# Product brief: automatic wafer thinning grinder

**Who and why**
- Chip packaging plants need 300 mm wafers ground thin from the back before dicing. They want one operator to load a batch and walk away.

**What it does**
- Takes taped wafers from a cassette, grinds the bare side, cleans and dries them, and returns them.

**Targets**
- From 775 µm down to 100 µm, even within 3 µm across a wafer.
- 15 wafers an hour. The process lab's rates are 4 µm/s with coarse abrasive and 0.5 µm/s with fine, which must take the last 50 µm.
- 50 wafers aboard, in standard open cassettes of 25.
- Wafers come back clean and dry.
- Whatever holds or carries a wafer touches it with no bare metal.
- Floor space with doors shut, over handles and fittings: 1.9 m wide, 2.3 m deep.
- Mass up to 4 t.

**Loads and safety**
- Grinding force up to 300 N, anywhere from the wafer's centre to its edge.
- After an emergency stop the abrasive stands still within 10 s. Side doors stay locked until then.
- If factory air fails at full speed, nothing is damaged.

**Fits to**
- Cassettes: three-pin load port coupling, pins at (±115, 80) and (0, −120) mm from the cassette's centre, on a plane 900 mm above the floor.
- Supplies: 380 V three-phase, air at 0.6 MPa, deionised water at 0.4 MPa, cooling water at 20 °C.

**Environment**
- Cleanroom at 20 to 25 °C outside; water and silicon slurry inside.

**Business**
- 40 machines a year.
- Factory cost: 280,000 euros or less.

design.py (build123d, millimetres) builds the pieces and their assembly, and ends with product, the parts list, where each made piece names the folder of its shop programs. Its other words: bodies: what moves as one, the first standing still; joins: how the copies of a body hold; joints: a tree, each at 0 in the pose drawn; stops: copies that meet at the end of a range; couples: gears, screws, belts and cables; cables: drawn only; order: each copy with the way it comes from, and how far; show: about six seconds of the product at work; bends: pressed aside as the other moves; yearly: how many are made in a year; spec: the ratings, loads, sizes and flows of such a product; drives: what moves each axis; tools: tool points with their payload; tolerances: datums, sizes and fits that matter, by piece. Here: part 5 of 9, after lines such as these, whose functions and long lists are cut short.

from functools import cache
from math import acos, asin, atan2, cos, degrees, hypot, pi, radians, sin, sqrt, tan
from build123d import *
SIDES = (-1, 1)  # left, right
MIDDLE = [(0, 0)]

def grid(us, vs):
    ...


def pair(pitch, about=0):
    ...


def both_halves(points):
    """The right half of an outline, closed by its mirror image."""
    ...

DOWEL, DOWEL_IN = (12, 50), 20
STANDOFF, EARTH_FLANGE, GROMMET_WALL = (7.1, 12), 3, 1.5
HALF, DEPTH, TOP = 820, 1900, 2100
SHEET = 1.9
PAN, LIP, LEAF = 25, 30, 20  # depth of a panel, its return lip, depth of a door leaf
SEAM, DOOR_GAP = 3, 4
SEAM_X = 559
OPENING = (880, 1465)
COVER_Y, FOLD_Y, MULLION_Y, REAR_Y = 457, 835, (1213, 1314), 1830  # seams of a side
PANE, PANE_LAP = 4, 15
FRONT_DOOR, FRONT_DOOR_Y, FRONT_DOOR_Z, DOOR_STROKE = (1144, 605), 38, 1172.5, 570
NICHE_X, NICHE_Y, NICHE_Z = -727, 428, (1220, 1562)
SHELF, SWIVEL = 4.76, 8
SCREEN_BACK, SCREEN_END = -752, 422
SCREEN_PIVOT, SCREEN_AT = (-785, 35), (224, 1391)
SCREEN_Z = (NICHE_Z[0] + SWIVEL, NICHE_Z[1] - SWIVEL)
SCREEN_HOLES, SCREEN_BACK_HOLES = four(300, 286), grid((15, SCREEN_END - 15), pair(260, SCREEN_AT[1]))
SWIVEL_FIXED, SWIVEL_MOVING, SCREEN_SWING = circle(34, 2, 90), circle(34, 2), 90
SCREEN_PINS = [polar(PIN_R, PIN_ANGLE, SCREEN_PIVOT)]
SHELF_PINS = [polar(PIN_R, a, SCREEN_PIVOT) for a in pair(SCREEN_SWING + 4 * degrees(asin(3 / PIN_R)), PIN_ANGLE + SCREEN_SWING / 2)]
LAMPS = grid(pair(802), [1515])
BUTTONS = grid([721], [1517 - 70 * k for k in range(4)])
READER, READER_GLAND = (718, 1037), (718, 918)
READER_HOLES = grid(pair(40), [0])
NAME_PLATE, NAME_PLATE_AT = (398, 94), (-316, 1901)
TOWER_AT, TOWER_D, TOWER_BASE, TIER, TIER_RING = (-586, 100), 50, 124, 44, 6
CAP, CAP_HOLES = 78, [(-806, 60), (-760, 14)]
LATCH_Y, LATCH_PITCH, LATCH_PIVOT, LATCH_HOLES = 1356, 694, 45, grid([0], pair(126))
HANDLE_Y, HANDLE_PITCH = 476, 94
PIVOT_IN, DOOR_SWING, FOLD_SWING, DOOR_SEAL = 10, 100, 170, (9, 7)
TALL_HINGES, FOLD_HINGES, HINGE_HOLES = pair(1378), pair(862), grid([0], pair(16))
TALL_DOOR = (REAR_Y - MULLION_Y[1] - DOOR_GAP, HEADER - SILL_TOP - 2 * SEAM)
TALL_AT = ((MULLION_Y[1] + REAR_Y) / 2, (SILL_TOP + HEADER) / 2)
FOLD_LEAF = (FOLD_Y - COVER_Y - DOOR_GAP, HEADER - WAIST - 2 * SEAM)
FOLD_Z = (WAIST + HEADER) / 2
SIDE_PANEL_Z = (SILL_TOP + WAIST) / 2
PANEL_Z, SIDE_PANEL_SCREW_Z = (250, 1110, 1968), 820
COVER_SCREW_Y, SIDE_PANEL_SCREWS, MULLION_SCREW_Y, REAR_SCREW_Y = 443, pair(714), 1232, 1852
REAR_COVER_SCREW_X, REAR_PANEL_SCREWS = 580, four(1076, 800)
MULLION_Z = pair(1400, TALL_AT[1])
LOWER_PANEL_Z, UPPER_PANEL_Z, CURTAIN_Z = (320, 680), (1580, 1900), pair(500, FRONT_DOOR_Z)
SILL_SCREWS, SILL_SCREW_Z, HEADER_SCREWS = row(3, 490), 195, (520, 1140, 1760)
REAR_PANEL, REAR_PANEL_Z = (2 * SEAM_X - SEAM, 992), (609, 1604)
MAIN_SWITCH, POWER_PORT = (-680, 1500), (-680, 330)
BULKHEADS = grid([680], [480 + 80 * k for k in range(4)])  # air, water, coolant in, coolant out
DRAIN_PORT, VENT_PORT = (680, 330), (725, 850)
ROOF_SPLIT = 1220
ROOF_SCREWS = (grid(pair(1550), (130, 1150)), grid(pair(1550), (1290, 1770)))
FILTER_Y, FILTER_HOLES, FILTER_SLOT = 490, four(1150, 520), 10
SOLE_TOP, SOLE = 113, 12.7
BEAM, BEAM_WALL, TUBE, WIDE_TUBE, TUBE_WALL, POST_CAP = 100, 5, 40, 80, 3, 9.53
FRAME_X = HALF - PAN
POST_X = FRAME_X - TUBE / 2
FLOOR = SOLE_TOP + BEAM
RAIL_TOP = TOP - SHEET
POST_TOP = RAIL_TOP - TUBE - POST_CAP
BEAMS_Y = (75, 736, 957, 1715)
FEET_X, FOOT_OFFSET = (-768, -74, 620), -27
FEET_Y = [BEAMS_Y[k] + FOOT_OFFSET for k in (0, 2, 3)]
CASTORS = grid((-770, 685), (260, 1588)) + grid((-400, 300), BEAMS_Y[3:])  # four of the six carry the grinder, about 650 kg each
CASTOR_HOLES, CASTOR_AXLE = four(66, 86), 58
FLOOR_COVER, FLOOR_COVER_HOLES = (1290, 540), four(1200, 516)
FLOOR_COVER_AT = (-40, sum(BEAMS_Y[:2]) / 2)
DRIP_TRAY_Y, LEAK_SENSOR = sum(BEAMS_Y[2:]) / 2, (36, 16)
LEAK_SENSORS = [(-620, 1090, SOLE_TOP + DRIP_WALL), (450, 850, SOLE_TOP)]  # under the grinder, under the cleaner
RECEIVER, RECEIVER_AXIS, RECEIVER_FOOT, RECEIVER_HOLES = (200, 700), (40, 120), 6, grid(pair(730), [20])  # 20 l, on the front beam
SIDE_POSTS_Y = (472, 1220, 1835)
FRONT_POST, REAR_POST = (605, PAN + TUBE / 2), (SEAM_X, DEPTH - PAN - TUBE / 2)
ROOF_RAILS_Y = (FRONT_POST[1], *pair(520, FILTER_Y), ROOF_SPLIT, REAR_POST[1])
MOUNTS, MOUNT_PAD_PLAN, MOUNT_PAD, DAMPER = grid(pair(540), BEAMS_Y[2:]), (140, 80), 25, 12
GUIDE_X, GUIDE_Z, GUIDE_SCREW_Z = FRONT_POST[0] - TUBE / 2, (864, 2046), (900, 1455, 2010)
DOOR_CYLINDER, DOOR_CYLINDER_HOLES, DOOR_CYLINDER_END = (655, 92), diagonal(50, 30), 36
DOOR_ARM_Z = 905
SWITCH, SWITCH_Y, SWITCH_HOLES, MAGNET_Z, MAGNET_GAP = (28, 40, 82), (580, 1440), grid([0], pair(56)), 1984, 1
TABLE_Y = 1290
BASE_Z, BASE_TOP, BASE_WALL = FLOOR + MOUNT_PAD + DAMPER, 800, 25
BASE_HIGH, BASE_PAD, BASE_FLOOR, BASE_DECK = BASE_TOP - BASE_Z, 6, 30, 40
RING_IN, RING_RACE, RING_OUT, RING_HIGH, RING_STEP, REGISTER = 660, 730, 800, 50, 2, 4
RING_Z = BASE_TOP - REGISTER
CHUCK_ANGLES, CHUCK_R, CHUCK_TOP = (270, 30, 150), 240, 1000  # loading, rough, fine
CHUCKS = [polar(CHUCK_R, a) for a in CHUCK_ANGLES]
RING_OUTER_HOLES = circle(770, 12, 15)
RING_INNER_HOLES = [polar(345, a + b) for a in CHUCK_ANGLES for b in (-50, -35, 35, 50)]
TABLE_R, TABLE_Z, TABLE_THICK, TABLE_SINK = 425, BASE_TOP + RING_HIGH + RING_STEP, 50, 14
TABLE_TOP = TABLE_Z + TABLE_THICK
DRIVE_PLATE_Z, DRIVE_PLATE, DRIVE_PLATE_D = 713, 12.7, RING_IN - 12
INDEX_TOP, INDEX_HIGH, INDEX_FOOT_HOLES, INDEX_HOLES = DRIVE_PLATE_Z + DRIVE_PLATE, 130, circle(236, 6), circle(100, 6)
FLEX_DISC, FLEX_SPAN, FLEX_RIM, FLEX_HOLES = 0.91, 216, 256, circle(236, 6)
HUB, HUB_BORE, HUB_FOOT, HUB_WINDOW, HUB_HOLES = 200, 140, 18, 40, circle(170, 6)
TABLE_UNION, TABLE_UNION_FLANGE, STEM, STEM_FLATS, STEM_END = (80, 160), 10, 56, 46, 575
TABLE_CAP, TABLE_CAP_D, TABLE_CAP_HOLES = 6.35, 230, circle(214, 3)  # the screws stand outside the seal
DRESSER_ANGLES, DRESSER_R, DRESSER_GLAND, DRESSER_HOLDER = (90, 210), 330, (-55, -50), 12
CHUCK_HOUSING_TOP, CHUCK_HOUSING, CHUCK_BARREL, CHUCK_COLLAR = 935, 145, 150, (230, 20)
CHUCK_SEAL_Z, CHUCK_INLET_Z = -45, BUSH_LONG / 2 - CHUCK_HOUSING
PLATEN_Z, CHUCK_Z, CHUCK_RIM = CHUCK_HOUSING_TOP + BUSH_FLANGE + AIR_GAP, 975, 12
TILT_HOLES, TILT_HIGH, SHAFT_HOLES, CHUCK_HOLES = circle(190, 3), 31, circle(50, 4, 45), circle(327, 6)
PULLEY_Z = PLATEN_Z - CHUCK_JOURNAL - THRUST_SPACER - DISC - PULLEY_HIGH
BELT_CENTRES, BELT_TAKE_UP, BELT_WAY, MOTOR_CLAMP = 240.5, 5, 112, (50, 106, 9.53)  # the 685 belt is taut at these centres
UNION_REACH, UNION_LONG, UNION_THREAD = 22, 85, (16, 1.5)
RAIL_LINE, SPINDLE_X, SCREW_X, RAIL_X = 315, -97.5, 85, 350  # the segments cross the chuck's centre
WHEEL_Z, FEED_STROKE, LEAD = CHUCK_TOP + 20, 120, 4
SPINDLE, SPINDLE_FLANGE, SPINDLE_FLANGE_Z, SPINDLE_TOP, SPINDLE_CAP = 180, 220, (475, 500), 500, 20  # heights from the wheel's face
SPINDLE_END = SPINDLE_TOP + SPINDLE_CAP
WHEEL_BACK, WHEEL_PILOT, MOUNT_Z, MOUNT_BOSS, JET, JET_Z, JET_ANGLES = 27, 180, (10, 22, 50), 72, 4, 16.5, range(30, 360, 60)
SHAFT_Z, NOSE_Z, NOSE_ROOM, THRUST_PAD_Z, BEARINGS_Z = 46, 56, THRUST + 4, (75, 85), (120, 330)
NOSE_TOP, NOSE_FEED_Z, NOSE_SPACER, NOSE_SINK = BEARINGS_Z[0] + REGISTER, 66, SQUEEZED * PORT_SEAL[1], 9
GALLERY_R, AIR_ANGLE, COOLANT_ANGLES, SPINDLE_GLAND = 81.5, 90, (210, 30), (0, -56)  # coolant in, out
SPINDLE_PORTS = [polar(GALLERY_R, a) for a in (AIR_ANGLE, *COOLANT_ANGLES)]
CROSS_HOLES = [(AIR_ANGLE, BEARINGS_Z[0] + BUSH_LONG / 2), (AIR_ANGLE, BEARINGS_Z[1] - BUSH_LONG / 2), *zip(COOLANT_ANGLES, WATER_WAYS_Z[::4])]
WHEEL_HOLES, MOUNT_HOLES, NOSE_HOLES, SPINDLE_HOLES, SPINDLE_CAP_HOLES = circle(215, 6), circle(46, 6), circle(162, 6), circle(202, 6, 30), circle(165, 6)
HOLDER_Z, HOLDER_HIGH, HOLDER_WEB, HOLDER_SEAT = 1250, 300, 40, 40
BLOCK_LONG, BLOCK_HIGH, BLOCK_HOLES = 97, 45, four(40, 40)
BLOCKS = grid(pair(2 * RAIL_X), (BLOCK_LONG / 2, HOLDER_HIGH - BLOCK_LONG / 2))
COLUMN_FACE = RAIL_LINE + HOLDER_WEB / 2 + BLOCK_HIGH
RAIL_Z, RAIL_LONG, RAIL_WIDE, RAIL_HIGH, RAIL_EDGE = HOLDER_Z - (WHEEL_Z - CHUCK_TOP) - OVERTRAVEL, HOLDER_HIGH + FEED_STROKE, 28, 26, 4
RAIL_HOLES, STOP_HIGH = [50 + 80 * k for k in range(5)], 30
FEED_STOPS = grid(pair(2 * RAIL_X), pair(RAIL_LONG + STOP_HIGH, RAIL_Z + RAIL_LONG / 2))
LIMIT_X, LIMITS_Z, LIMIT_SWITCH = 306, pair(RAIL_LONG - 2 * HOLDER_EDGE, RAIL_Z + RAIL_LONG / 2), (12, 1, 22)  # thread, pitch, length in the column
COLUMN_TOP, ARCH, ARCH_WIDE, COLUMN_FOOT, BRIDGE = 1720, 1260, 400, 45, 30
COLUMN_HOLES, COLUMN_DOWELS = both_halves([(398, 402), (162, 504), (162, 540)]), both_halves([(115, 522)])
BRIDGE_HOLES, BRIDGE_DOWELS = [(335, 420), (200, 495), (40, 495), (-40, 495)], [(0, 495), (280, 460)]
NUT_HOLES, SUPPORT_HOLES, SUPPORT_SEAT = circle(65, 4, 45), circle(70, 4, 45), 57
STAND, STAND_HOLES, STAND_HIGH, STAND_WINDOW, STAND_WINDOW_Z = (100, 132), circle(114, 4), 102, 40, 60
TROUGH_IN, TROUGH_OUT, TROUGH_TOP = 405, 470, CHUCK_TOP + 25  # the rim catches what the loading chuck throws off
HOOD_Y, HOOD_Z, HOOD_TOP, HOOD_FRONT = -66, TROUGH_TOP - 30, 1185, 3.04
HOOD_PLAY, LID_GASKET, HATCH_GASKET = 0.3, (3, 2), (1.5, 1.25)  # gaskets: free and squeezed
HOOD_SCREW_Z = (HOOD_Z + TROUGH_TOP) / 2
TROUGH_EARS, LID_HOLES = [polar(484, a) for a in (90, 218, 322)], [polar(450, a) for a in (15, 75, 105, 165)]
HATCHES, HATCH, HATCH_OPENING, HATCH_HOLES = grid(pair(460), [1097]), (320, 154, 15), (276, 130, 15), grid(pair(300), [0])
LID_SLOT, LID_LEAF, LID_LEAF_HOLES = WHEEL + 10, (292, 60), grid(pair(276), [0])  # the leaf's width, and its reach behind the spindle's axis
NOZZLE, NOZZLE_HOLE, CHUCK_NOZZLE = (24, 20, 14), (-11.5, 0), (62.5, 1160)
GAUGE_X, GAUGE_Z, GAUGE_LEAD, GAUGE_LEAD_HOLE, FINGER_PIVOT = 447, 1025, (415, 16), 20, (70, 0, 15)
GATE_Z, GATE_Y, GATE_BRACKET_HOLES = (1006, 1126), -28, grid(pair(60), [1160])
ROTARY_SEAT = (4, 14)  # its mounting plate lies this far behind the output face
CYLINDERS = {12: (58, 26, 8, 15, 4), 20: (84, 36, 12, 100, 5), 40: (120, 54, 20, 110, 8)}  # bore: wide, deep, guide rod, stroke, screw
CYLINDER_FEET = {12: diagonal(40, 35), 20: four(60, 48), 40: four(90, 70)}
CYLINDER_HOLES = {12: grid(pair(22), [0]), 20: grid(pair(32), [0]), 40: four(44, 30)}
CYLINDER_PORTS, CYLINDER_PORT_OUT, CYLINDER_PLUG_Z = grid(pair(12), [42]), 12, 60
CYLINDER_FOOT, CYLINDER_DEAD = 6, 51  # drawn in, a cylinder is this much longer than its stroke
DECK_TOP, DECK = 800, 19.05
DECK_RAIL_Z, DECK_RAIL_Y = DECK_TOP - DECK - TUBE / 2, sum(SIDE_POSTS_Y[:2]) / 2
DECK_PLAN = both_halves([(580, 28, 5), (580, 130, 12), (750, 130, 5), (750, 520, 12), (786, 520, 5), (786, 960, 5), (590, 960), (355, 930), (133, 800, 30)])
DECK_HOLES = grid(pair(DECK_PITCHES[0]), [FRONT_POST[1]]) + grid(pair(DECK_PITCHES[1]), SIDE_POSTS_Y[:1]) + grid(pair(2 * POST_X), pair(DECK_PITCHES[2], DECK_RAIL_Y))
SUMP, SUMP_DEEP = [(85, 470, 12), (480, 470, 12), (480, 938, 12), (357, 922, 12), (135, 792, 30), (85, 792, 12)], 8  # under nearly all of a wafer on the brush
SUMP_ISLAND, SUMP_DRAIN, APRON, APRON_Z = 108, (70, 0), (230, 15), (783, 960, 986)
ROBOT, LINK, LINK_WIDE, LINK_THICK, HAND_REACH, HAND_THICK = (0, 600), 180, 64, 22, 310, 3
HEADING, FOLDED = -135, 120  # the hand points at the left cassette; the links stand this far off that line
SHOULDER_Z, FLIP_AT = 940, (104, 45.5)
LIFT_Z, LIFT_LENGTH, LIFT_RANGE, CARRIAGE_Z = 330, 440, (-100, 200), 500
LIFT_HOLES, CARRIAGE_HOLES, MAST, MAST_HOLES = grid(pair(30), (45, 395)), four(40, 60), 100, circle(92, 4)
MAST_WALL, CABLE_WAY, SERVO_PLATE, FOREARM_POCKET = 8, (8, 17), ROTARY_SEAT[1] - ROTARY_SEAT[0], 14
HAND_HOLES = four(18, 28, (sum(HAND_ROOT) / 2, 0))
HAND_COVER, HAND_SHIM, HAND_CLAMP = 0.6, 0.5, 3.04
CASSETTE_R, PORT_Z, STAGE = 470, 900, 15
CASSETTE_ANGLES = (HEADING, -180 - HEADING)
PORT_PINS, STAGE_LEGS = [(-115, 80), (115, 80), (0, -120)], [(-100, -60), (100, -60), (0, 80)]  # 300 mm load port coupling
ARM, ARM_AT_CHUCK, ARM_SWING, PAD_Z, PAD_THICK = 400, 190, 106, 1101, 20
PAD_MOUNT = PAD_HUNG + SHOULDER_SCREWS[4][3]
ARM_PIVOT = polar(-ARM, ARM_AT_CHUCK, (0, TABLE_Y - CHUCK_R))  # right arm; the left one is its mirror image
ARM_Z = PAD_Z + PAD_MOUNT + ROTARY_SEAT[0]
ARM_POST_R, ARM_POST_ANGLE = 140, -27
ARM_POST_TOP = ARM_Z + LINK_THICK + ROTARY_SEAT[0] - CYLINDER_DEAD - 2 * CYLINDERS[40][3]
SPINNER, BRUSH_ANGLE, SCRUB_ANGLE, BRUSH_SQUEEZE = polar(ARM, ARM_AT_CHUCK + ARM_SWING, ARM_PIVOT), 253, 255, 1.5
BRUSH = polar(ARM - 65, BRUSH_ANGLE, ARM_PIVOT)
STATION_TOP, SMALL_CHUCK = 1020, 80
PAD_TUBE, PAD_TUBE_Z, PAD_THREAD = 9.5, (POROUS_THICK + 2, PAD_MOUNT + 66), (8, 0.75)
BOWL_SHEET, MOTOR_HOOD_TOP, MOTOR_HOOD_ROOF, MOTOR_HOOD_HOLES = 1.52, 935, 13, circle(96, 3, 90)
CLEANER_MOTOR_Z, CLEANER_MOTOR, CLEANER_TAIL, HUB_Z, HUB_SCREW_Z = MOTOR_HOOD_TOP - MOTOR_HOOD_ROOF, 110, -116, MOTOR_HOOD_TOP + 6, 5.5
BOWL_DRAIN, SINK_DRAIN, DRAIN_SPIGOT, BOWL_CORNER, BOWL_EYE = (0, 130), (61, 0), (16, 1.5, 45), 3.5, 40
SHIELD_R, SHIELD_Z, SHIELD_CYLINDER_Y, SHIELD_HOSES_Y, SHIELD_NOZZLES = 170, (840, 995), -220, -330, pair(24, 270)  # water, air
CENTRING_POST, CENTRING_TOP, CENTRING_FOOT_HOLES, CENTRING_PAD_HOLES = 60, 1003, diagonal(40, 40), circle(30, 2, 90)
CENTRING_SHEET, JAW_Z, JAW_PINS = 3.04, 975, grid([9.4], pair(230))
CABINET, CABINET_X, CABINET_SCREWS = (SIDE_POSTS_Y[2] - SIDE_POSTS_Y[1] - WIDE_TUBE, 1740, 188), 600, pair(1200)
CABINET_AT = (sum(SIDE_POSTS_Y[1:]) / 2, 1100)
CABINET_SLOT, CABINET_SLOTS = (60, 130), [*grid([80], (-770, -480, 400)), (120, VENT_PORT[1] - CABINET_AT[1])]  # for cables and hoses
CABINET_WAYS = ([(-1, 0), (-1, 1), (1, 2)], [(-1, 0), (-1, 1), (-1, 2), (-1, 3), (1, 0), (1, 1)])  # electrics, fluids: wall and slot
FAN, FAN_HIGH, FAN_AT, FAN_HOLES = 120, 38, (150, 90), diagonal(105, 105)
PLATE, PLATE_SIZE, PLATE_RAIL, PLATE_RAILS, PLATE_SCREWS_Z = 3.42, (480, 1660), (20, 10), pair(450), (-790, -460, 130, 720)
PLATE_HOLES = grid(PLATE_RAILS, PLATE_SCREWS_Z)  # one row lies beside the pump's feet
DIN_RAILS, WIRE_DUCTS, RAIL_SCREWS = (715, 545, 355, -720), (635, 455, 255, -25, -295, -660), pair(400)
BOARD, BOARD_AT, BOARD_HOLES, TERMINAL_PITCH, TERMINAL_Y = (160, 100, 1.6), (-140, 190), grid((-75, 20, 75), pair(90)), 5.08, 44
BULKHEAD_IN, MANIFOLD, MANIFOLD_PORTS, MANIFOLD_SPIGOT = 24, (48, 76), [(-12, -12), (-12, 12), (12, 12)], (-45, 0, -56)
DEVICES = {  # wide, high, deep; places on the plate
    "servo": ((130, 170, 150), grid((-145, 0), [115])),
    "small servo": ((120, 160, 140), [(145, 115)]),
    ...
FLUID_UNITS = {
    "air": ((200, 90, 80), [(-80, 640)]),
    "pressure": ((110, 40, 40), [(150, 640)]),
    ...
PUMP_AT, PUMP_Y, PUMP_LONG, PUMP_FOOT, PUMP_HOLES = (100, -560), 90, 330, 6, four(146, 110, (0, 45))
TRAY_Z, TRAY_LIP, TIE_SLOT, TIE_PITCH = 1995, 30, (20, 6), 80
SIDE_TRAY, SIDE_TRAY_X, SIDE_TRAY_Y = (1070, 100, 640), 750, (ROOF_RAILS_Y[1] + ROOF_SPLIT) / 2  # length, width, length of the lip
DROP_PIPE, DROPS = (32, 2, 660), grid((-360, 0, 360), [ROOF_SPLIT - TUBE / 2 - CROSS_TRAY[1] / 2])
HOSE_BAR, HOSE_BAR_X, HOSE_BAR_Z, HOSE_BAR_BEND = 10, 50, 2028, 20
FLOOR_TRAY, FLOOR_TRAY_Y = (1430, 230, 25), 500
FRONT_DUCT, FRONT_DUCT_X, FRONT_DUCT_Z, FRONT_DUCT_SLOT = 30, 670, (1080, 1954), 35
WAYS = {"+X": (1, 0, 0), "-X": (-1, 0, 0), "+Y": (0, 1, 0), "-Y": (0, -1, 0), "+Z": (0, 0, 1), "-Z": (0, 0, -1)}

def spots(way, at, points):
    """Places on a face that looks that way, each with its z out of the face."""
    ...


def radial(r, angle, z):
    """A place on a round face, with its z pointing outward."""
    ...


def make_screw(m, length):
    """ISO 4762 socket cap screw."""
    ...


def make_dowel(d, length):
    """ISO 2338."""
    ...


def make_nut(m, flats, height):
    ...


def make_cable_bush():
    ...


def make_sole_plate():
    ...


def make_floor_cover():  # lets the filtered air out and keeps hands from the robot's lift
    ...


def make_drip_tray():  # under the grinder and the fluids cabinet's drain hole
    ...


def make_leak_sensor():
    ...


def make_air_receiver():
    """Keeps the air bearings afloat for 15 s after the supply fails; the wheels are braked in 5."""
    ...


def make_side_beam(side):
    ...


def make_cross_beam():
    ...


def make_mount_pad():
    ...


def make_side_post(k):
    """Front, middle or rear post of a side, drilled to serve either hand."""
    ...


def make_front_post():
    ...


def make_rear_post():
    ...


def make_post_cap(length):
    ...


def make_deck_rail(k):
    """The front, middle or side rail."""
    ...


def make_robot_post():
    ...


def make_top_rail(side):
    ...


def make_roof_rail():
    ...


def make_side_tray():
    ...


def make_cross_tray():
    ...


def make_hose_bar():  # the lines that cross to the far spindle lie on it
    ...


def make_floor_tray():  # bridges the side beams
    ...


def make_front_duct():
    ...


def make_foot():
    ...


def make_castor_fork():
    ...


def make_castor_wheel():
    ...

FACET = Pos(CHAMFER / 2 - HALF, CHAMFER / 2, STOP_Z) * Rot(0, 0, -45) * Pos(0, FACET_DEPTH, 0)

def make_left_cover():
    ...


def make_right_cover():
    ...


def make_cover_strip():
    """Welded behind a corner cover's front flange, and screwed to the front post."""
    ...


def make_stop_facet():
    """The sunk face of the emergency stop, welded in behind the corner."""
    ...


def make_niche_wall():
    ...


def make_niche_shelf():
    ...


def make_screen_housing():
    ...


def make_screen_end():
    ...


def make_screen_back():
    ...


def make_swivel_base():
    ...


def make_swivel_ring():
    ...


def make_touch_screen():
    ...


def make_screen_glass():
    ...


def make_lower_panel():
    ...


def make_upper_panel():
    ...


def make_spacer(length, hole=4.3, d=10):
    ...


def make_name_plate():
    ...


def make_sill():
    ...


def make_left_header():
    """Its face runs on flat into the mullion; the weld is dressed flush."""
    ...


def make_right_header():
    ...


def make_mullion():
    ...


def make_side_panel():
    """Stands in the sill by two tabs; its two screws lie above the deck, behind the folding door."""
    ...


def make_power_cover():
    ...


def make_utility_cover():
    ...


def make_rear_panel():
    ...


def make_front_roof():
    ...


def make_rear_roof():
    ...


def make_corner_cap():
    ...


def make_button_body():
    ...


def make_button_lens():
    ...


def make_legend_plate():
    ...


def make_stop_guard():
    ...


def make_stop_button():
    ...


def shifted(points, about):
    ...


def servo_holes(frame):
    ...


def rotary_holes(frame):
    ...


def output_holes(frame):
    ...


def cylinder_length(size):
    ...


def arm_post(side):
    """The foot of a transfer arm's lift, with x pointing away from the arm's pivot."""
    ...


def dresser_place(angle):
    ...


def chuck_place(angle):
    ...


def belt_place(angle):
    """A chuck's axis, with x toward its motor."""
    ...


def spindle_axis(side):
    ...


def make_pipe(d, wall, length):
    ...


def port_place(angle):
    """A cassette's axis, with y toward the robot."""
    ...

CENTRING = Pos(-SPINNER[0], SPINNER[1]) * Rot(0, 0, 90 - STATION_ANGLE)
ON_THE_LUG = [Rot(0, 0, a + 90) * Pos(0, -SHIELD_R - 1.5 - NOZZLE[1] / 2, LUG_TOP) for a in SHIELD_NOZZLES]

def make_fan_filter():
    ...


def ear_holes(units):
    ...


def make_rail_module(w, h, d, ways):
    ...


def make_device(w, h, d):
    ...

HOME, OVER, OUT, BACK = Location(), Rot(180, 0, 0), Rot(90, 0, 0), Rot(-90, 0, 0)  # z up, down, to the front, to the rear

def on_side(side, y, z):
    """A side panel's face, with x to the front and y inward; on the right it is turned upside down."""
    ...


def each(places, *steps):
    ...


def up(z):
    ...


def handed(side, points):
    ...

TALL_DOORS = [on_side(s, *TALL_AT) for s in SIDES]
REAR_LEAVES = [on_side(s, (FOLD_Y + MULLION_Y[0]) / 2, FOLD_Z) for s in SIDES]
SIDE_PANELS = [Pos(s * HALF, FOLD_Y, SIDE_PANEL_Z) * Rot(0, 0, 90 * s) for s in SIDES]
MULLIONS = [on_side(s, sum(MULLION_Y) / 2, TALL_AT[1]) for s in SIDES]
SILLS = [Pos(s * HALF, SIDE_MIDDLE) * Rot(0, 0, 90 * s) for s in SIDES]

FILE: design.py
HINGES = (each(TALL_DOORS, *[Pos(PIVOT_IN - TALL_DOOR[0] / 2, PIVOT_IN, z) for z in TALL_HINGES])
          + each(REAR_LEAVES, *[Pos(PIVOT_IN - FOLD_LEAF[0] / 2, PIVOT_IN, z) for z in FOLD_HINGES]))
FOLDS = each([on_side(s, FOLD_Y, FOLD_Z) for s in SIDES], *[Pos(0, LEAF + 4, z) for z in FOLD_HINGES])
LATCHES = each(TALL_DOORS, *[Pos(TALL_AT[0] - LATCH_Y, 0, z + LATCH_PIVOT) * OUT for z in pair(LATCH_PITCH)])
HANDLES = [on_side(s, HANDLE_Y, FOLD_Z) for s in SIDES]
SWITCHES = [Pos(s * POST_X, y, RAIL_TOP - TUBE) for s in SIDES for y in SWITCH_Y]
DOOR = Pos(0, FRONT_DOOR_Y, FRONT_DOOR_Z)
DOOR_GUIDES = [Pos(s * GUIDE_X, FRONT_DOOR_Y + LEAF / 2, sum(GUIDE_Z) / 2) * Rot(0, 0, 90 - 90 * s) for s in SIDES]
DOOR_CYLINDERS = [Pos(s * DOOR_CYLINDER[0], DOOR_CYLINDER[1], FLOOR) * Rot(0, 0, 90 - 90 * s) for s in SIDES]
CURTAINS = [Pos(s * (SEAM_X + SEAM / 2), PAN / 2, FRONT_DOOR_Z) * Rot(0, 0, 90 - 90 * s) for s in SIDES]
SWIVELS = [Pos(*SCREEN_PIVOT, NICHE_Z[0]), Pos(*SCREEN_PIVOT, NICHE_Z[1]) * OVER]
SCREEN = on_side(-1, *SCREEN_AT)
PUSH_BUTTONS = [Pos(x, 0, z) * OUT for x, z in LAMPS + BUTTONS]
TOWER, READER_AT = Pos(*TOWER_AT, TOP), Pos(READER[0], 0, READER[1])
READER_INLET = Pos(READER_GLAND[0], 0, READER_GLAND[1]) * OUT
ISOLATOR, POWER_INLET, DRAIN_OUTLET, VENT_OUTLET, *UTILITIES = [Pos(x, DEPTH, z) * BACK for x, z in (MAIN_SWITCH, POWER_PORT, DRAIN_PORT, VENT_PORT, *BULKHEADS)]
BEHIND = up(-SHEET) * OVER
Y_PIECES, DRAIN_MANIFOLD = each(UTILITIES[2:], up(-BULKHEAD_IN) * OVER), DRAIN_OUTLET * up(-BULKHEAD_IN)
FAN_FILTER = Pos(0, FILTER_Y, RAIL_TOP - TUBE)
UNDER_SOLE = Pos(*FLOOR_COVER_AT, SOLE_TOP - SOLE) * OVER
RECEIVER_AT = Pos(0, BEAMS_Y[0], FLOOR)

TABLE = Pos(0, TABLE_Y)
CHUCK_AXES = [TABLE * chuck_place(a) for a in CHUCK_ANGLES]
BELTS = [TABLE * belt_place(a) for a in CHUCK_ANGLES]
CHUCK_MOTOR_AXES = each(BELTS, Pos(BELT_CENTRES, 0))
TILTS = each(CHUCK_AXES, *[Pos(*p) for p in TILT_HOLES])
DRESSERS = [TABLE * dresser_place(a) * up(TABLE_TOP) for a in DRESSER_ANGLES]
PORTALS = [TABLE * Rot(0, 0, -60 * s) for s in SIDES]  # fine on the left, rough on the right
HOLDERS = [p * Pos(0, RAIL_LINE, HOLDER_Z) * Rot(0, 0, 90 - 90 * s) for p, s in zip(PORTALS, SIDES)]
SPINDLES = each(HOLDERS, Pos(SPINDLE_X, 0, WHEEL_Z - HOLDER_Z))
BALL_NUTS = each(HOLDERS, Pos(SCREW_X, 0, HOLDER_HIGH))
FEED_SCREWS = each(HOLDERS, Pos(SCREW_X, 0, COLUMN_TOP + BRIDGE - HOLDER_Z))
RAILS = [at * Pos(s * RAIL_X, COLUMN_FACE, RAIL_Z) for at in PORTALS for s in SIDES]
LIMITS = [at * spot for at, s in zip(PORTALS, SIDES) for spot in spots("-Y", COLUMN_FACE, grid([-s * LIMIT_X], LIMITS_Z))]
DOWELS = [at * Pos(*p, z - DOWEL_IN) for z, points in ((BASE_TOP, COLUMN_DOWELS), (COLUMN_TOP, BRIDGE_DOWELS)) for at, s in zip(PORTALS, SIDES) for p in handed(s, points)]
UNIONS = each(CHUCK_AXES, up(PULLEY_Z)) + each(SPINDLES, up(SPINDLE_END - UNION_REACH) * OVER)
UNION_PORTS = each(UNIONS, up(-UNION_LONG) * Rot(0, 180, 0))
CHUCK_INLETS = each(CHUCK_AXES, up(CHUCK_HOUSING_TOP) * radial(CHUCK_BARREL / 2 - 1, 180, CHUCK_INLET_Z) * Rot(0, 0, 90))
AIR_PORTS, COOLANT_INLETS, COOLANT_OUTLETS, CABLE_PORTS = [each(SPINDLES, Pos(*at, SPINDLE_END)) for at in (*SPINDLE_PORTS, SPINDLE_GLAND)]

PLUGS = each(SPINDLES, *[radial(SPINDLE / 2 - 0.5, *at) for at in (*CROSS_HOLES, (AIR_ANGLE, NOSE_FEED_Z))])
GAUGES = [TABLE * Pos(s * GAUGE_X, 0, GAUGE_Z) * Rot(0, 0, degrees(atan2(CHUCKS[1][1], s * (CHUCKS[1][0] - GAUGE_X)))) for s in SIDES]
HOOD_HATCHES = [TABLE * Pos(x, HOOD_Y, z) for x, z in HATCHES]
LID_LEAVES = [TABLE * Pos(spindle_axis(s)[0], 0, HOOD_TOP + SHEET) for s in SIDES]
GATE_CYLINDER = TABLE * Pos(0, GATE_Y, GATE_Z[1] + cylinder_length(20)) * OVER

PORTS = [port_place(a) * up(PORT_Z) for a in CASSETTE_ANGLES]
LIFT = Pos(ROBOT[0], BEAMS_Y[1] - WIDE_TUBE / 2, LIFT_Z)
SHOULDER = Pos(*ROBOT, SHOULDER_Z)
UPPER_ARM = SHOULDER * Rot(0, 0, HEADING + FOLDED)
ELBOW = UPPER_ARM * Pos(LINK, 0, LINK_THICK + ROTARY_SEAT[0])
FOREARM = ELBOW * Rot(0, 0, -2 * FOLDED)
FOREARM_END = FOREARM * Pos(LINK, 0, LINK_THICK)
WRIST = FOREARM_END * Rot(0, 0, FOLDED)
HAND = WRIST * up(FLIP_AT[1])
FLIP = HAND * Pos(FLIP_AT[0], 0) * Location(Plane.YZ)
JAW_CYLINDERS = [CENTRING * Rot(0, 0, a) * Pos(CENTRING_POST / 2, 0, JAW_Z) * Location(Plane.YZ) for a in (0, 180)]
JAWS = [CENTRING * Rot(0, 0, a) * Pos(CENTRING_POST / 2 + cylinder_length(12) + CYLINDERS[12][3], 0, JAW_Z) for a in (0, 180)]
ARM_CYLINDERS = [arm_post(s) * up(ARM_POST_TOP) for s in SIDES]
ARM_HEADS = [arm_post(s) * Pos(-ARM_POST_R, 0, ARM_Z + LINK_THICK) for s in SIDES]
ARMS = [Pos(s * ARM_PIVOT[0], ARM_PIVOT[1], ARM_Z) * Rot(0, 0, 90 - s * (90 - ARM_AT_CHUCK - ARM_SWING)) for s in SIDES]
PADS = each(ARMS, Pos(ARM, 0, PAD_Z - ARM_Z))
PAD_HEADS = each(PADS, up(PAD_MOUNT) * OVER)
CLEANERS = [Pos(*at) for at in (SPINNER, BRUSH)]
CLEANER_MOTORS = each(CLEANERS, up(CLEANER_MOTOR_Z))
SPINNER_PORT, BRUSH_PORT = each(CLEANER_MOTORS, up(CLEANER_TAIL) * OVER)
ROTARY_PORTS = each(PADS, up(PAD_TUBE_Z[1])) + [BRUSH_PORT]
CENTRING_PORT = CENTRING * up(DECK_TOP) * OVER
SHIELD_CYLINDER = Pos(SPINNER[0], SPINNER[1] + SHIELD_CYLINDER_Y, DECK_TOP)
NOZZLE_INLET = (0, -NOZZLE[1] / 2 - CYLINDER_PORT_OUT, NOZZLE[2] / 2)
NOZZLES = [TABLE * Pos(CHUCK_NOZZLE[0], HOOD_Y - NOZZLE[2], CHUCK_NOZZLE[1]) * BACK, *each(CLEANERS[:1], *ON_THE_LUG)]
SPIGOTS = [CLEANERS[0] * Pos(*BOWL_DRAIN, DECK_TOP) * OVER, CLEANERS[1] * Pos(*SUMP_DRAIN, DECK_TOP - SUMP_DEEP) * OVER]
APRON_EDGE = [Vector(p[:2]) for p in DECK_PLAN[7:9]]
APRON_AT = Location(Plane((APRON_EDGE[0] + APRON_EDGE[1]) / 2, APRON_EDGE[0] - APRON_EDGE[1], WAYS["+Z"]))
LARGE_CASES, LARGE_OUTPUTS = [SHOULDER, *each(ARM_HEADS, OVER)], [UPPER_ARM, *each(ARMS, up(LINK_THICK) * OVER)]
SMALL_CASES, SMALL_OUTPUTS = [ELBOW, WRIST * OVER, FLIP, PAD_HEADS[1]], [FOREARM, FOREARM_END * OVER, FLIP, PAD_HEADS[1]]

CABINETS = [Pos(s * CABINET_X, *CABINET_AT) * Rot(0, 0, -90 * s) for s in SIDES]
ELECTRICS, FLUIDS = each(CABINETS, Pos(0, SHEET + PLATE_RAIL[1] + PLATE))
CABINET_FAN = CABINETS[0] * Pos(*FAN_AT, CABINET[1] / 2)
INTERFACE = FLUIDS * Pos(BOARD_AT[0], STANDOFF[1] - PLATE, BOARD_AT[1]) * BACK * Rot(0, 0, 180)
SLOT_TRIMS = [at * Pos(wall * (CABINET[0] - SHEET) / 2 - SHEET / 2, *CABINET_SLOTS[slot]) for at, ways in zip(CABINETS, CABINET_WAYS) for wall, slot in ways]
PUMP = FLUIDS * Pos(PUMP_AT[0], 0, PUMP_AT[1])
EARTHS = {"Left beam-1": Pos(BEAM / 2 - FRAME_X, 1100, FLOOR), "Power cover-1": ISOLATOR * Pos(-60, 0) * BEHIND * Rot(0, 0, -90),
          "Electrics cabinet-1": CABINETS[0] * Pos(40, 150, SHEET - CABINET[1] / 2), "Fluids cabinet-1": CABINETS[1] * Pos(-70, 130, CABINET[1] / 2),
          "Tall door-1": TALL_DOORS[0] * Pos(-180, SHEET, -780) * BACK * Rot(0, 0, -90)}
BREAKER, RELAY = (54, 84, 76, 3), (45, 100, 118, 8)
RAIL_DEVICES = {  # wide, high, deep, terminals in a row; rail; places along it
    "breaker": (BREAKER, 0, (-168,)),
    "small breaker": (BREAKER, 0, (-112, -56)),
    "pump breaker": (BREAKER, 0, (0,)),
    "branch breaker": (BREAKER, 0, (56, 112, 168)),
    "contactor": ((45, 86, 98, 3), 1, (-150, -100, -50)),
    "safety": (RELAY, 1, (50, 100)),
    "standstill": (RELAY, 1, (150,)),
    "supply": ((86, 124, 128, 6), 2, (-140,)),
    "controller": ((190, 100, 82, 24), 2, (10,)),
    "amplifier": ((60, 110, 100, 8), 2, (148,)),
    "terminals": ((360, 56, 48, 64), 3, (0,)),
}


def on_plate(plate, units, name):
    return [plate * Pos(x, 0, z) for x, z in units[name][1]]


def devices(name, make=make_device):
    return [at * make(*DEVICES[name][0]) for at in on_plate(ELECTRICS, DEVICES, name)]


def rail_devices(name, make=make_rail_module):
    size, rail, places = RAIL_DEVICES[name]
    return [ELECTRICS * Pos(x, 0, DIN_RAILS[rail]) * make(*size) for x in places]


def fluid_units(name, make, *more):
    unit = make(*FLUID_UNITS[name][0], *more)
    return [at * unit for at in on_plate(FLUIDS, FLUID_UNITS, name)]


[AIR_UNIT] = on_plate(FLUIDS, FLUID_UNITS, "air")


# ======== Screws, in sets named after what they fasten

SCREWS = {}


def fasten(name, m, length, places, way, level, points):
    """One set for each place: the heads bear at that level, on a face that looks that way."""
    for place in places:
        SCREWS[name, 1 + sum(n == name for n, _ in SCREWS)] = (m, length, [place * spot for spot in spots(way, level, points)])


def cap_screws(m, length):
    return [place * make_screw(m, length) for *size, places in SCREWS.values() if size == [m, length] for place in places]


INSIDE_POST = PAN + TUBE_WALL
fasten("castor", 8, 16, [Pos(*at, SOLE_TOP - SOLE) for at in CASTORS], "-Z", -6, CASTOR_HOLES)
fasten("floor cover", 6, 10, [UNDER_SOLE], "+Z", SHEET, FLOOR_COVER_HOLES)
fasten("receiver", 6, 12, [RECEIVER_AT], "+Z", RECEIVER_FOOT, RECEIVER_HOLES)
fasten("roof frame", 8, 12, [HOME], "+Z", RAIL_TOP - TUBE + TUBE_WALL, both_halves([FRONT_POST, REAR_POST, *grid([POST_X], SIDE_POSTS_Y)]))
for s, inward in zip(SIDES, ("+X", "-X")):
    fasten("cover side", 4, 8, [HOME], inward, s * (HALF - INSIDE_POST), grid([COVER_SCREW_Y], PANEL_Z))
    fasten("cover front", 4, 8, [HOME], "+Y", INSIDE_POST, grid([s * FRONT_POST[0]], PANEL_Z))
    fasten("rear cover side", 4, 8, [HOME], inward, s * (HALF - INSIDE_POST), grid([REAR_SCREW_Y], PANEL_Z))
    fasten("rear cover back", 4, 8, [HOME], "-Y", DEPTH - INSIDE_POST, grid([s * REAR_COVER_SCREW_X], PANEL_Z))
    fasten("header", 4, 8, [HOME], inward, s * (HALF - INSIDE_POST), grid(HEADER_SCREWS, [RAIL_TOP - TUBE / 2]))
    fasten("front panels", 4, 10, [HOME], inward, s * (SEAM_X - SEAM / 2 - SHEET), grid([PAN / 2], LOWER_PANEL_Z + UPPER_PANEL_Z))
fasten("sill", 4, 10, SILLS, "+Y", PAN + BEAM_WALL, grid(SILL_SCREWS, [SILL_SCREW_Z]))
fasten("mullion", 4, 8, MULLIONS, "+Y", INSIDE_POST, grid([sum(MULLION_Y) / 2 - MULLION_SCREW_Y], [z - TALL_AT[1] for z in MULLION_Z]))
fasten("side panel", 4, 8, SIDE_PANELS, "+Y", INSIDE_POST, grid(SIDE_PANEL_SCREWS, [SIDE_PANEL_SCREW_Z - SIDE_PANEL_Z]))
fasten("rear panel", 4, 8, [up(z) for z in REAR_PANEL_Z], "+Y", DEPTH - PAN + SHEET, REAR_PANEL_SCREWS)
fasten("roof", 4, 8, [HOME], "+Z", TOP, ROOF_SCREWS[0] + ROOF_SCREWS[1])
fasten("corner cap", 4, 8, [HOME], "-Z", RAIL_TOP, CAP_HOLES)
fasten("fan filter", 6, 10, [FAN_FILTER], "-Z", -3, FILTER_HOLES)
fasten("hinge", 4, 10, HINGES, "+Y", INSIDE_POST - PIVOT_IN, HINGE_HOLES)
fasten("latch", 4, 6, LATCHES, "-Z", -SHEET, shifted(LATCH_HOLES, (0, -LATCH_PIVOT)))
fasten("latch cam", 4, 8, LATCHES, "-Z", -PAN - 3, MIDDLE)
fasten("handle", 4, 10, HANDLES, "+Y", SHEET, grid([0], pair(HANDLE_PITCH)))
fasten("door switch", 4, 10, SWITCHES, "-Z", -6, SWITCH_HOLES)
fasten("door guide", 4, 10, DOOR_GUIDES, "-X", -6, grid([0], [z - sum(GUIDE_Z) / 2 for z in GUIDE_SCREW_Z]))
fasten("door cylinder", 6, 16, DOOR_CYLINDERS, "+Z", 8, DOOR_CYLINDER_HOLES)
fasten("door arm", 6, 20, DOOR_CYLINDERS, "+Z", DOOR_ARM_Z + POST_CAP / 2 - FLOOR, MIDDLE)
fasten("curtain", 4, 10, CURTAINS, "+X", SHEET, grid([0], [z - FRONT_DOOR_Z for z in CURTAIN_Z]))
fasten("reader", 4, 8, [READER_AT], "+Y", SHEET, READER_HOLES)
fasten("swivel base", 4, 8, SWIVELS, "-Z", -SHELF, SWIVEL_FIXED)
fasten("swivel ring", 4, 8, SWIVELS, "+Z", SWIVEL + SHELF, SWIVEL_MOVING)
fasten("touch screen", 4, 6, [SCREEN], "+Y", SHEET, SCREEN_HOLES)
fasten("screen back", 4, 6, [HOME], "+X", SCREEN_BACK + SHEET, SCREEN_BACK_HOLES)

fasten("base", 16, 65, [HOME], "+Z", BASE_Z + BASE_FLOOR, MOUNTS)
fasten("index drive", 10, 35, [TABLE], "+Z", INDEX_TOP - INDEX_HIGH + 15, INDEX_FOOT_HOLES)
fasten("outer ring", 10, 55, [TABLE], "+Z", RING_Z + RING_HIGH - 11, RING_OUTER_HOLES)
fasten("inner ring", 10, 55, [TABLE], "+Z", TABLE_TOP - TABLE_SINK, RING_INNER_HOLES)
fasten("index output", 10, 30, [TABLE], "+Z", INDEX_TOP + FLEX_DISC + TABLE_UNION_FLANGE, INDEX_HOLES)
fasten("hub", 8, 50, [TABLE], "+Z", TABLE_TOP - TABLE_SINK, HUB_HOLES)
fasten("drive plate", 8, 30, [TABLE], "-Z", DRIVE_PLATE_Z, FLEX_HOLES)
fasten("table cap", 4, 16, [TABLE], "+Z", TABLE_TOP + TABLE_CAP, TABLE_CAP_HOLES)
fasten("dresser", 4, 12, DRESSERS, "+Z", CYLINDER_FOOT, CYLINDER_FEET[12])
fasten("dresser holder", 4, 12, DRESSERS, "+Z", cylinder_length(12) + DRESSER_HOLDER / 2, CYLINDER_HOLES[12])
fasten("platen", 8, 30, CHUCK_AXES, "+Z", CHUCK_Z - 12, SHAFT_HOLES)
fasten("chuck", 6, 20, CHUCK_AXES, "+Z", CHUCK_Z + CHUCK_RIM, CHUCK_HOLES)
fasten("pulley", 6, 60, CHUCK_AXES, "-Z", PULLEY_Z, SHAFT_HOLES)
fasten("chuck motor", 6, 30, CHUCK_MOTOR_AXES, "-Z", DRIVE_PLATE_Z - 8, servo_holes(80))
fasten("portal", 16, 70, PORTALS, "+Z", BASE_TOP + COLUMN_FOOT, COLUMN_HOLES)
fasten("rail", 8, 30, PORTALS, "-Y", COLUMN_FACE - 14, grid(pair(2 * RAIL_X), [RAIL_Z + z for z in RAIL_HOLES]))
fasten("feed stop", 8, 30, PORTALS, "-Y", COLUMN_FACE - 16, FEED_STOPS)
fasten("block", 8, 50, each(PORTALS, up(HOLDER_Z)), "-Y", RAIL_LINE - HOLDER_WEB / 2, [p for at in BLOCKS for p in shifted(BLOCK_HOLES, at)])
for portal, s in zip(PORTALS, SIDES):
    fasten("bridge", 12, 50, [portal], "+Z", COLUMN_TOP + BRIDGE, handed(s, BRIDGE_HOLES))
fasten("ball nut", 8, 25, BALL_NUTS, "+Z", 12, NUT_HOLES)
fasten("support", 6, 30, FEED_SCREWS, "+Z", 14, SUPPORT_HOLES)
fasten("motor stand", 8, 120, FEED_SCREWS, "+Z", STAND_HIGH, STAND_HOLES)
fasten("feed motor", 6, 20, FEED_SCREWS, "+Z", STAND_HIGH + 8, servo_holes(80))
fasten("spindle", 8, 40, SPINDLES, "+Z", SPINDLE_FLANGE_Z[1], SPINDLE_HOLES)
fasten("nose", 6, 70, SPINDLES, "-Z", NOSE_Z + NOSE_SINK, NOSE_HOLES)
fasten("spindle cap", 6, 30, SPINDLES, "+Z", SPINDLE_END, SPINDLE_CAP_HOLES)
fasten("mount", 8, 25, SPINDLES, "-Z", SHAFT_Z - 15, MOUNT_HOLES)
fasten("wheel", 8, 25, SPINDLES, "+Z", MOUNT_Z[2] - 10, WHEEL_HOLES)
fasten("trough", 6, 10, [TABLE], "+Z", BASE_TOP + SHEET, TROUGH_EARS)
fasten("hood", 4, 6, [TABLE * Rot(0, 0, a) for a in (0, 90, 180)], "+X", TROUGH_OUT, [(0, HOOD_SCREW_Z)])
fasten("hatch", 4, 10, HOOD_HATCHES, "-Y", -PANE - HATCH_GASKET[1], HATCH_HOLES)
fasten("lid", 4, 10, [TABLE], "+Z", HOOD_TOP + SHEET, LID_HOLES)
fasten("lid leaf", 4, 6, LID_LEAVES, "+Z", SHEET, LID_LEAF_HOLES)
fasten("nozzle", 4, 20, NOZZLES[:1], "-Z", 0, [NOZZLE_HOLE])
fasten("nozzle", 4, 20, NOZZLES[1:], "+Z", NOZZLE[2], [NOZZLE_HOLE])
fasten("gate bracket", 5, 14, [TABLE], "-Y", HOOD_Y - SHELF, GATE_BRACKET_HOLES)
fasten("lift cylinder", 5, 14, [GATE_CYLINDER, SHIELD_CYLINDER], "+Z", CYLINDER_FOOT, CYLINDER_FEET[20])
fasten("gate", 5, 8, [GATE_CYLINDER], "+Z", cylinder_length(20) + SHEET, CYLINDER_HOLES[20])
fasten("gauge", 8, 25, GAUGES, "+Z", 12, MIDDLE)

fasten("deck", 6, 20, [HOME], "+Z", DECK_TOP - 7, DECK_HOLES)
fasten("stage", 8, 110, PORTS, "+Z", -9, STAGE_LEGS)
fasten("lift", 6, 12, [LIFT], "-Y", -6, LIFT_HOLES)
fasten("mast", 6, 20, [Pos(*ROBOT, CARRIAGE_Z)], "-Y", MAST / 2 - MAST_WALL, CARRIAGE_HOLES)
fasten("mast cap", 4, 12, [SHOULDER], "+Z", -ROTARY_SEAT[0] - 5, MAST_HOLES)
fasten("large case", 5, 16, LARGE_CASES, "-Z", -ROTARY_SEAT[1] - 8, rotary_holes(75))
fasten("large output", 5, 20, LARGE_OUTPUTS, "+Z", LINK_THICK - 10, output_holes(75))
fasten("small case", 4, 16, SMALL_CASES + PAD_HEADS[:1], "-Z", -ROTARY_SEAT[1] - 8, rotary_holes(60))
fasten("forearm", 4, 20, SMALL_OUTPUTS[:2], "+Z", LINK_THICK - 10, output_holes(60))
fasten("hand holder", 4, 12, [FLIP], "+Z", 4, output_holes(60))
fasten("hand", 4, 12, [HAND], "+Z", HAND_THICK / 2 + HAND_SHIM + HAND_CLAMP, HAND_HOLES)
fasten("centring post", 6, 30, [CENTRING], "-Z", DECK_TOP - DECK, CENTRING_FOOT_HOLES)
fasten("centring pad", 4, 20, [CENTRING], "+Z", STATION_TOP - 6, CENTRING_PAD_HOLES)
fasten("jaw cylinder", 4, 12, JAW_CYLINDERS, "+Z", CYLINDER_FOOT, CYLINDER_FEET[12])
fasten("jaw", 4, 20, JAWS, "+X", 12, CYLINDER_HOLES[12])
fasten("arm cylinder", 8, 120, ARM_CYLINDERS, "+Z", CYLINDER_FOOT, CYLINDER_FEET[40])
fasten("arm bracket", 8, 20, ARM_HEADS, "+Z", ROTARY_SEAT[0] + 11, shifted(CYLINDER_HOLES[40], (ARM_POST_R, 0)))
fasten("pad", 4, 12, PADS, "-Z", PAD_MOUNT - 5, output_holes(60))
fasten("cleaner motor", 5, 20, CLEANER_MOTORS, "-Z", -8, servo_holes(60))
fasten("motor hood", 4, 30, CLEANERS, "-Z", DECK_TOP - DECK, MOTOR_HOOD_HOLES)
fasten("shield", 5, 14, [SHIELD_CYLINDER], "+Z", cylinder_length(20) + SHELF, CYLINDER_HOLES[20])
for way, x in (("+X", SHEET - CABINET[0] / 2), ("-X", CABINET[0] / 2 - SHEET)):
    fasten("cabinet", 5, 8, CABINETS, way, x, grid([POST_X - CABINET_X], CABINET_SCREWS))
fasten("board", 4, 8, [INTERFACE], "+Z", BOARD[2], BOARD_HOLES)
fasten("cabinet fan", 4, 45, [CABINET_FAN], "+Z", FAN_HIGH, FAN_HOLES)
fasten("mounting plate", 6, 12, [ELECTRICS, FLUIDS], "+Y", 0, PLATE_HOLES)
fasten("din rail", 4, 6, [ELECTRICS], "+Y", 1, grid(RAIL_SCREWS, DIN_RAILS))
fasten("device", 4, 8, [ELECTRICS], "+Y", 3, ear_holes(DEVICES))
fasten("device", 4, 8, [FLUIDS], "+Y", 3, ear_holes(FLUID_UNITS))
fasten("pump", 6, 16, [PUMP], "+Y", PUMP_FOOT, PUMP_HOLES)


if __name__ == "__main__":
    assembly = Compound(children=[
        up(SOLE_TOP) * make_sole_plate(),  # Sole plate-1
        UNDER_SOLE * make_floor_cover(),  # Floor cover-1
        Pos(0, DRIP_TRAY_Y, SOLE_TOP) * make_drip_tray(),  # Drip tray-1
        *[Pos(*at) * make_leak_sensor() for at in LEAK_SENSORS],  # Leak sensor
        RECEIVER_AT * make_air_receiver(),  # Air receiver-1
        Pos(BEAM / 2 - FRAME_X, 0, FLOOR - BEAM / 2) * make_side_beam(-1),  # Left beam-1
        Pos(FRAME_X - BEAM / 2, 0, FLOOR - BEAM / 2) * make_side_beam(1),  # Right beam-1
        *[Pos(0, y, FLOOR - BEAM / 2) * make_cross_beam() for y in BEAMS_Y],  # Cross beam
        *[Pos(*at, FLOOR) * make_mount_pad() for at in MOUNTS],  # Mount pad
        *[Pos(s * POST_X, SIDE_POSTS_Y[0], FLOOR) * Rot(0, 0, 90 - 90 * s) * make_side_post(0) for s in SIDES],  # Side post
        *[Pos(s * POST_X, SIDE_POSTS_Y[1], FLOOR) * Rot(0, 0, 90 - 90 * s) * make_side_post(1) for s in SIDES],  # Middle post
        *[Pos(s * POST_X, SIDE_POSTS_Y[2], FLOOR) * Rot(0, 0, 90 - 90 * s) * make_side_post(2) for s in SIDES],  # Corner post
        *[Pos(s * FRONT_POST[0], FRONT_POST[1], FLOOR) * make_front_post() for s in SIDES],  # Front post
        *[Pos(s * REAR_POST[0], REAR_POST[1], SOLE_TOP) * make_rear_post() for s in SIDES],  # Rear post
        *[Pos(s * POST_X, y, POST_TOP) * make_post_cap(WIDE_TUBE) for y in SIDE_POSTS_Y for s in SIDES],  # Wide post cap
        *[Pos(s * REAR_POST[0], REAR_POST[1], POST_TOP) * Rot(0, 0, 90) * make_post_cap(WIDE_TUBE) for s in SIDES],  # Wide post cap
        *[Pos(s * FRONT_POST[0], FRONT_POST[1], POST_TOP) * make_post_cap(TUBE) for s in SIDES],  # Post cap
        Pos(0, FRONT_POST[1], DECK_RAIL_Z) * make_deck_rail(0),  # Front deck rail-1
        Pos(0, SIDE_POSTS_Y[0], DECK_RAIL_Z) * make_deck_rail(1),  # Middle deck rail-1
        *[Pos(s * POST_X, DECK_RAIL_Y, DECK_RAIL_Z) * Rot(0, 0, 90) * make_deck_rail(2) for s in SIDES],  # Side deck rail
        Pos(ROBOT[0], BEAMS_Y[1], FLOOR) * make_robot_post(),  # Robot post-1
        Pos(-POST_X, 0, RAIL_TOP - TUBE / 2) * make_top_rail(-1),  # Left top rail-1
        Pos(POST_X, 0, RAIL_TOP - TUBE / 2) * make_top_rail(1),  # Right top rail-1
        *[Pos(0, y, RAIL_TOP - TUBE / 2) * make_roof_rail() for y in ROOF_RAILS_Y],  # Roof rail
        *[Pos(s * SIDE_TRAY_X, SIDE_TRAY_Y, TRAY_Z) * Rot(0, 0, 90 * s) * make_side_tray() for s in SIDES],  # Side tray
        Pos(0, ROOF_RAILS_Y[0] + TUBE / 2, TRAY_Z) * make_cross_tray(),  # Cross tray-1
        Pos(0, ROOF_SPLIT - TUBE / 2, TRAY_Z) * Rot(0, 0, 180) * make_cross_tray(),  # Cross tray-2
        *[Pos(*at, TRAY_Z) * OVER * make_pipe(*DROP_PIPE) for at in DROPS],  # Drop pipe
        *[Pos(s * HOSE_BAR_X, 0, HOSE_BAR_Z) * make_hose_bar() for s in SIDES],  # Hose bar
        Pos(0, FLOOR_TRAY_Y, FLOOR) * make_floor_tray(),  # Floor tray-1
        *[Pos(s * FRONT_DUCT_X, SHEET, sum(FRONT_DUCT_Z) / 2) * make_front_duct() for s in SIDES],  # Front duct
        *[Pos(*at) * make_foot() for at in grid(FEET_X, FEET_Y)],  # Levelling foot
        *[Pos(*at, SOLE_TOP - SOLE) * OVER * make_nut(20, 30, 10) for at in grid(FEET_X, FEET_Y)],  # Foot nut
        *[Pos(*at, SOLE_TOP - SOLE) * make_castor_fork() for at in CASTORS],  # Castor fork
        *[Pos(*at, SOLE_TOP - SOLE - CASTOR_AXLE) * Rot(0, 90, 0) * make_castor_wheel() for at in CASTORS],  # Castor wheel

        HOME * make_left_cover(),  # Left corner cover-1
        HOME * make_right_cover(),  # Right corner cover-1

        *[Pos(0, PAN - SHELF / 2) * Rot(0, 0, turn) * make_cover_strip() for turn in (0, 180)],  # Cover strip
        FACET * make_stop_facet(),  # Stop facet-1
        HOME * make_niche_wall(),  # Niche wall-1
        *[up(z) * make_niche_shelf() for z in (NICHE_Z[0] - SHELF, NICHE_Z[1])],  # Niche shelf
        up((SOLE_TOP + OPENING[0]) / 2) * make_lower_panel(),  # Lower front panel-1
        up((OPENING[1] + TOP) / 2) * make_upper_panel(),  # Upper front panel-1
        *[at * make_spacer(SEAM) for s in SIDES for at in spots("+X", s * SEAM_X - SEAM / 2, grid([PAN / 2], LOWER_PANEL_Z + UPPER_PANEL_Z))],  # Seam spacer
        Pos(NAME_PLATE_AT[0], 0, NAME_PLATE_AT[1]) * make_name_plate(),  # Name plate-1
        *[at * make_sill() for at in SILLS],  # Sill
        HOME * make_left_header(),  # Left header-1
        HOME * make_right_header(),  # Right header-1
        *[at * make_mullion() for at in MULLIONS],  # Mullion
        *[at * make_side_panel() for at in SIDE_PANELS],  # Side panel
        HOME * make_power_cover(),  # Power cover-1
        HOME * make_utility_cover(),  # Utility cover-1
        *[Pos(0, DEPTH, z) * Rot(0, 0, 180) * make_rear_panel() for z in REAR_PANEL_Z],  # Rear panel
        up(RAIL_TOP) * make_front_roof(),  # Front roof-1
        up(RAIL_TOP) * make_rear_roof(),  # Rear roof-1
        up(TOP) * make_corner_cap(),  # Corner cap-1
        FAN_FILTER * make_fan_filter(),  # Fan filter-1

        HOME * make_screen_housing(),  # Screen housing-1
        *[up(z) * make_screen_end() for z in (SCREEN_Z[0], SCREEN_Z[1] - SHELF)],  # Screen end
        Pos(SCREEN_BACK, 0) * make_screen_back(),  # Screen back-1
        SCREEN * make_touch_screen(),  # Touch screen-1
        SCREEN * make_screen_glass(),  # Screen glass-1
        *[at * make_swivel_base() for at in SWIVELS],  # Swivel base
        *[at * make_swivel_ring() for at in SWIVELS],  # Swivel ring
        *[Pos(*at, z) * make_dowel(6, 12) for pins, (low, high) in ((SCREEN_PINS, SCREEN_Z), (SHELF_PINS, (NICHE_Z[0] + 2.5, NICHE_Z[1] - 2.5))) for at in pins for z in (low + SHELF - 12, high - SHELF)],  # Stop pin
        *[at * make_cable_bush() for at in each(SWIVELS[1:], up(SWIVEL + SHELF), up(-SHELF) * OVER)],  # Cable bush
        FACET * OUT * make_stop_guard(),  # Stop guard-1
        FACET * OUT * make_stop_button(),  # Stop button-1
        *[at * make_button_body() for at in PUSH_BUTTONS],  # Button
        *[at * make_button_lens() for at in PUSH_BUTTONS],  # Button lens
        *[Pos(x, 0, z - 22) * make_legend_plate() for x, z in BUTTONS],  # Legend plate
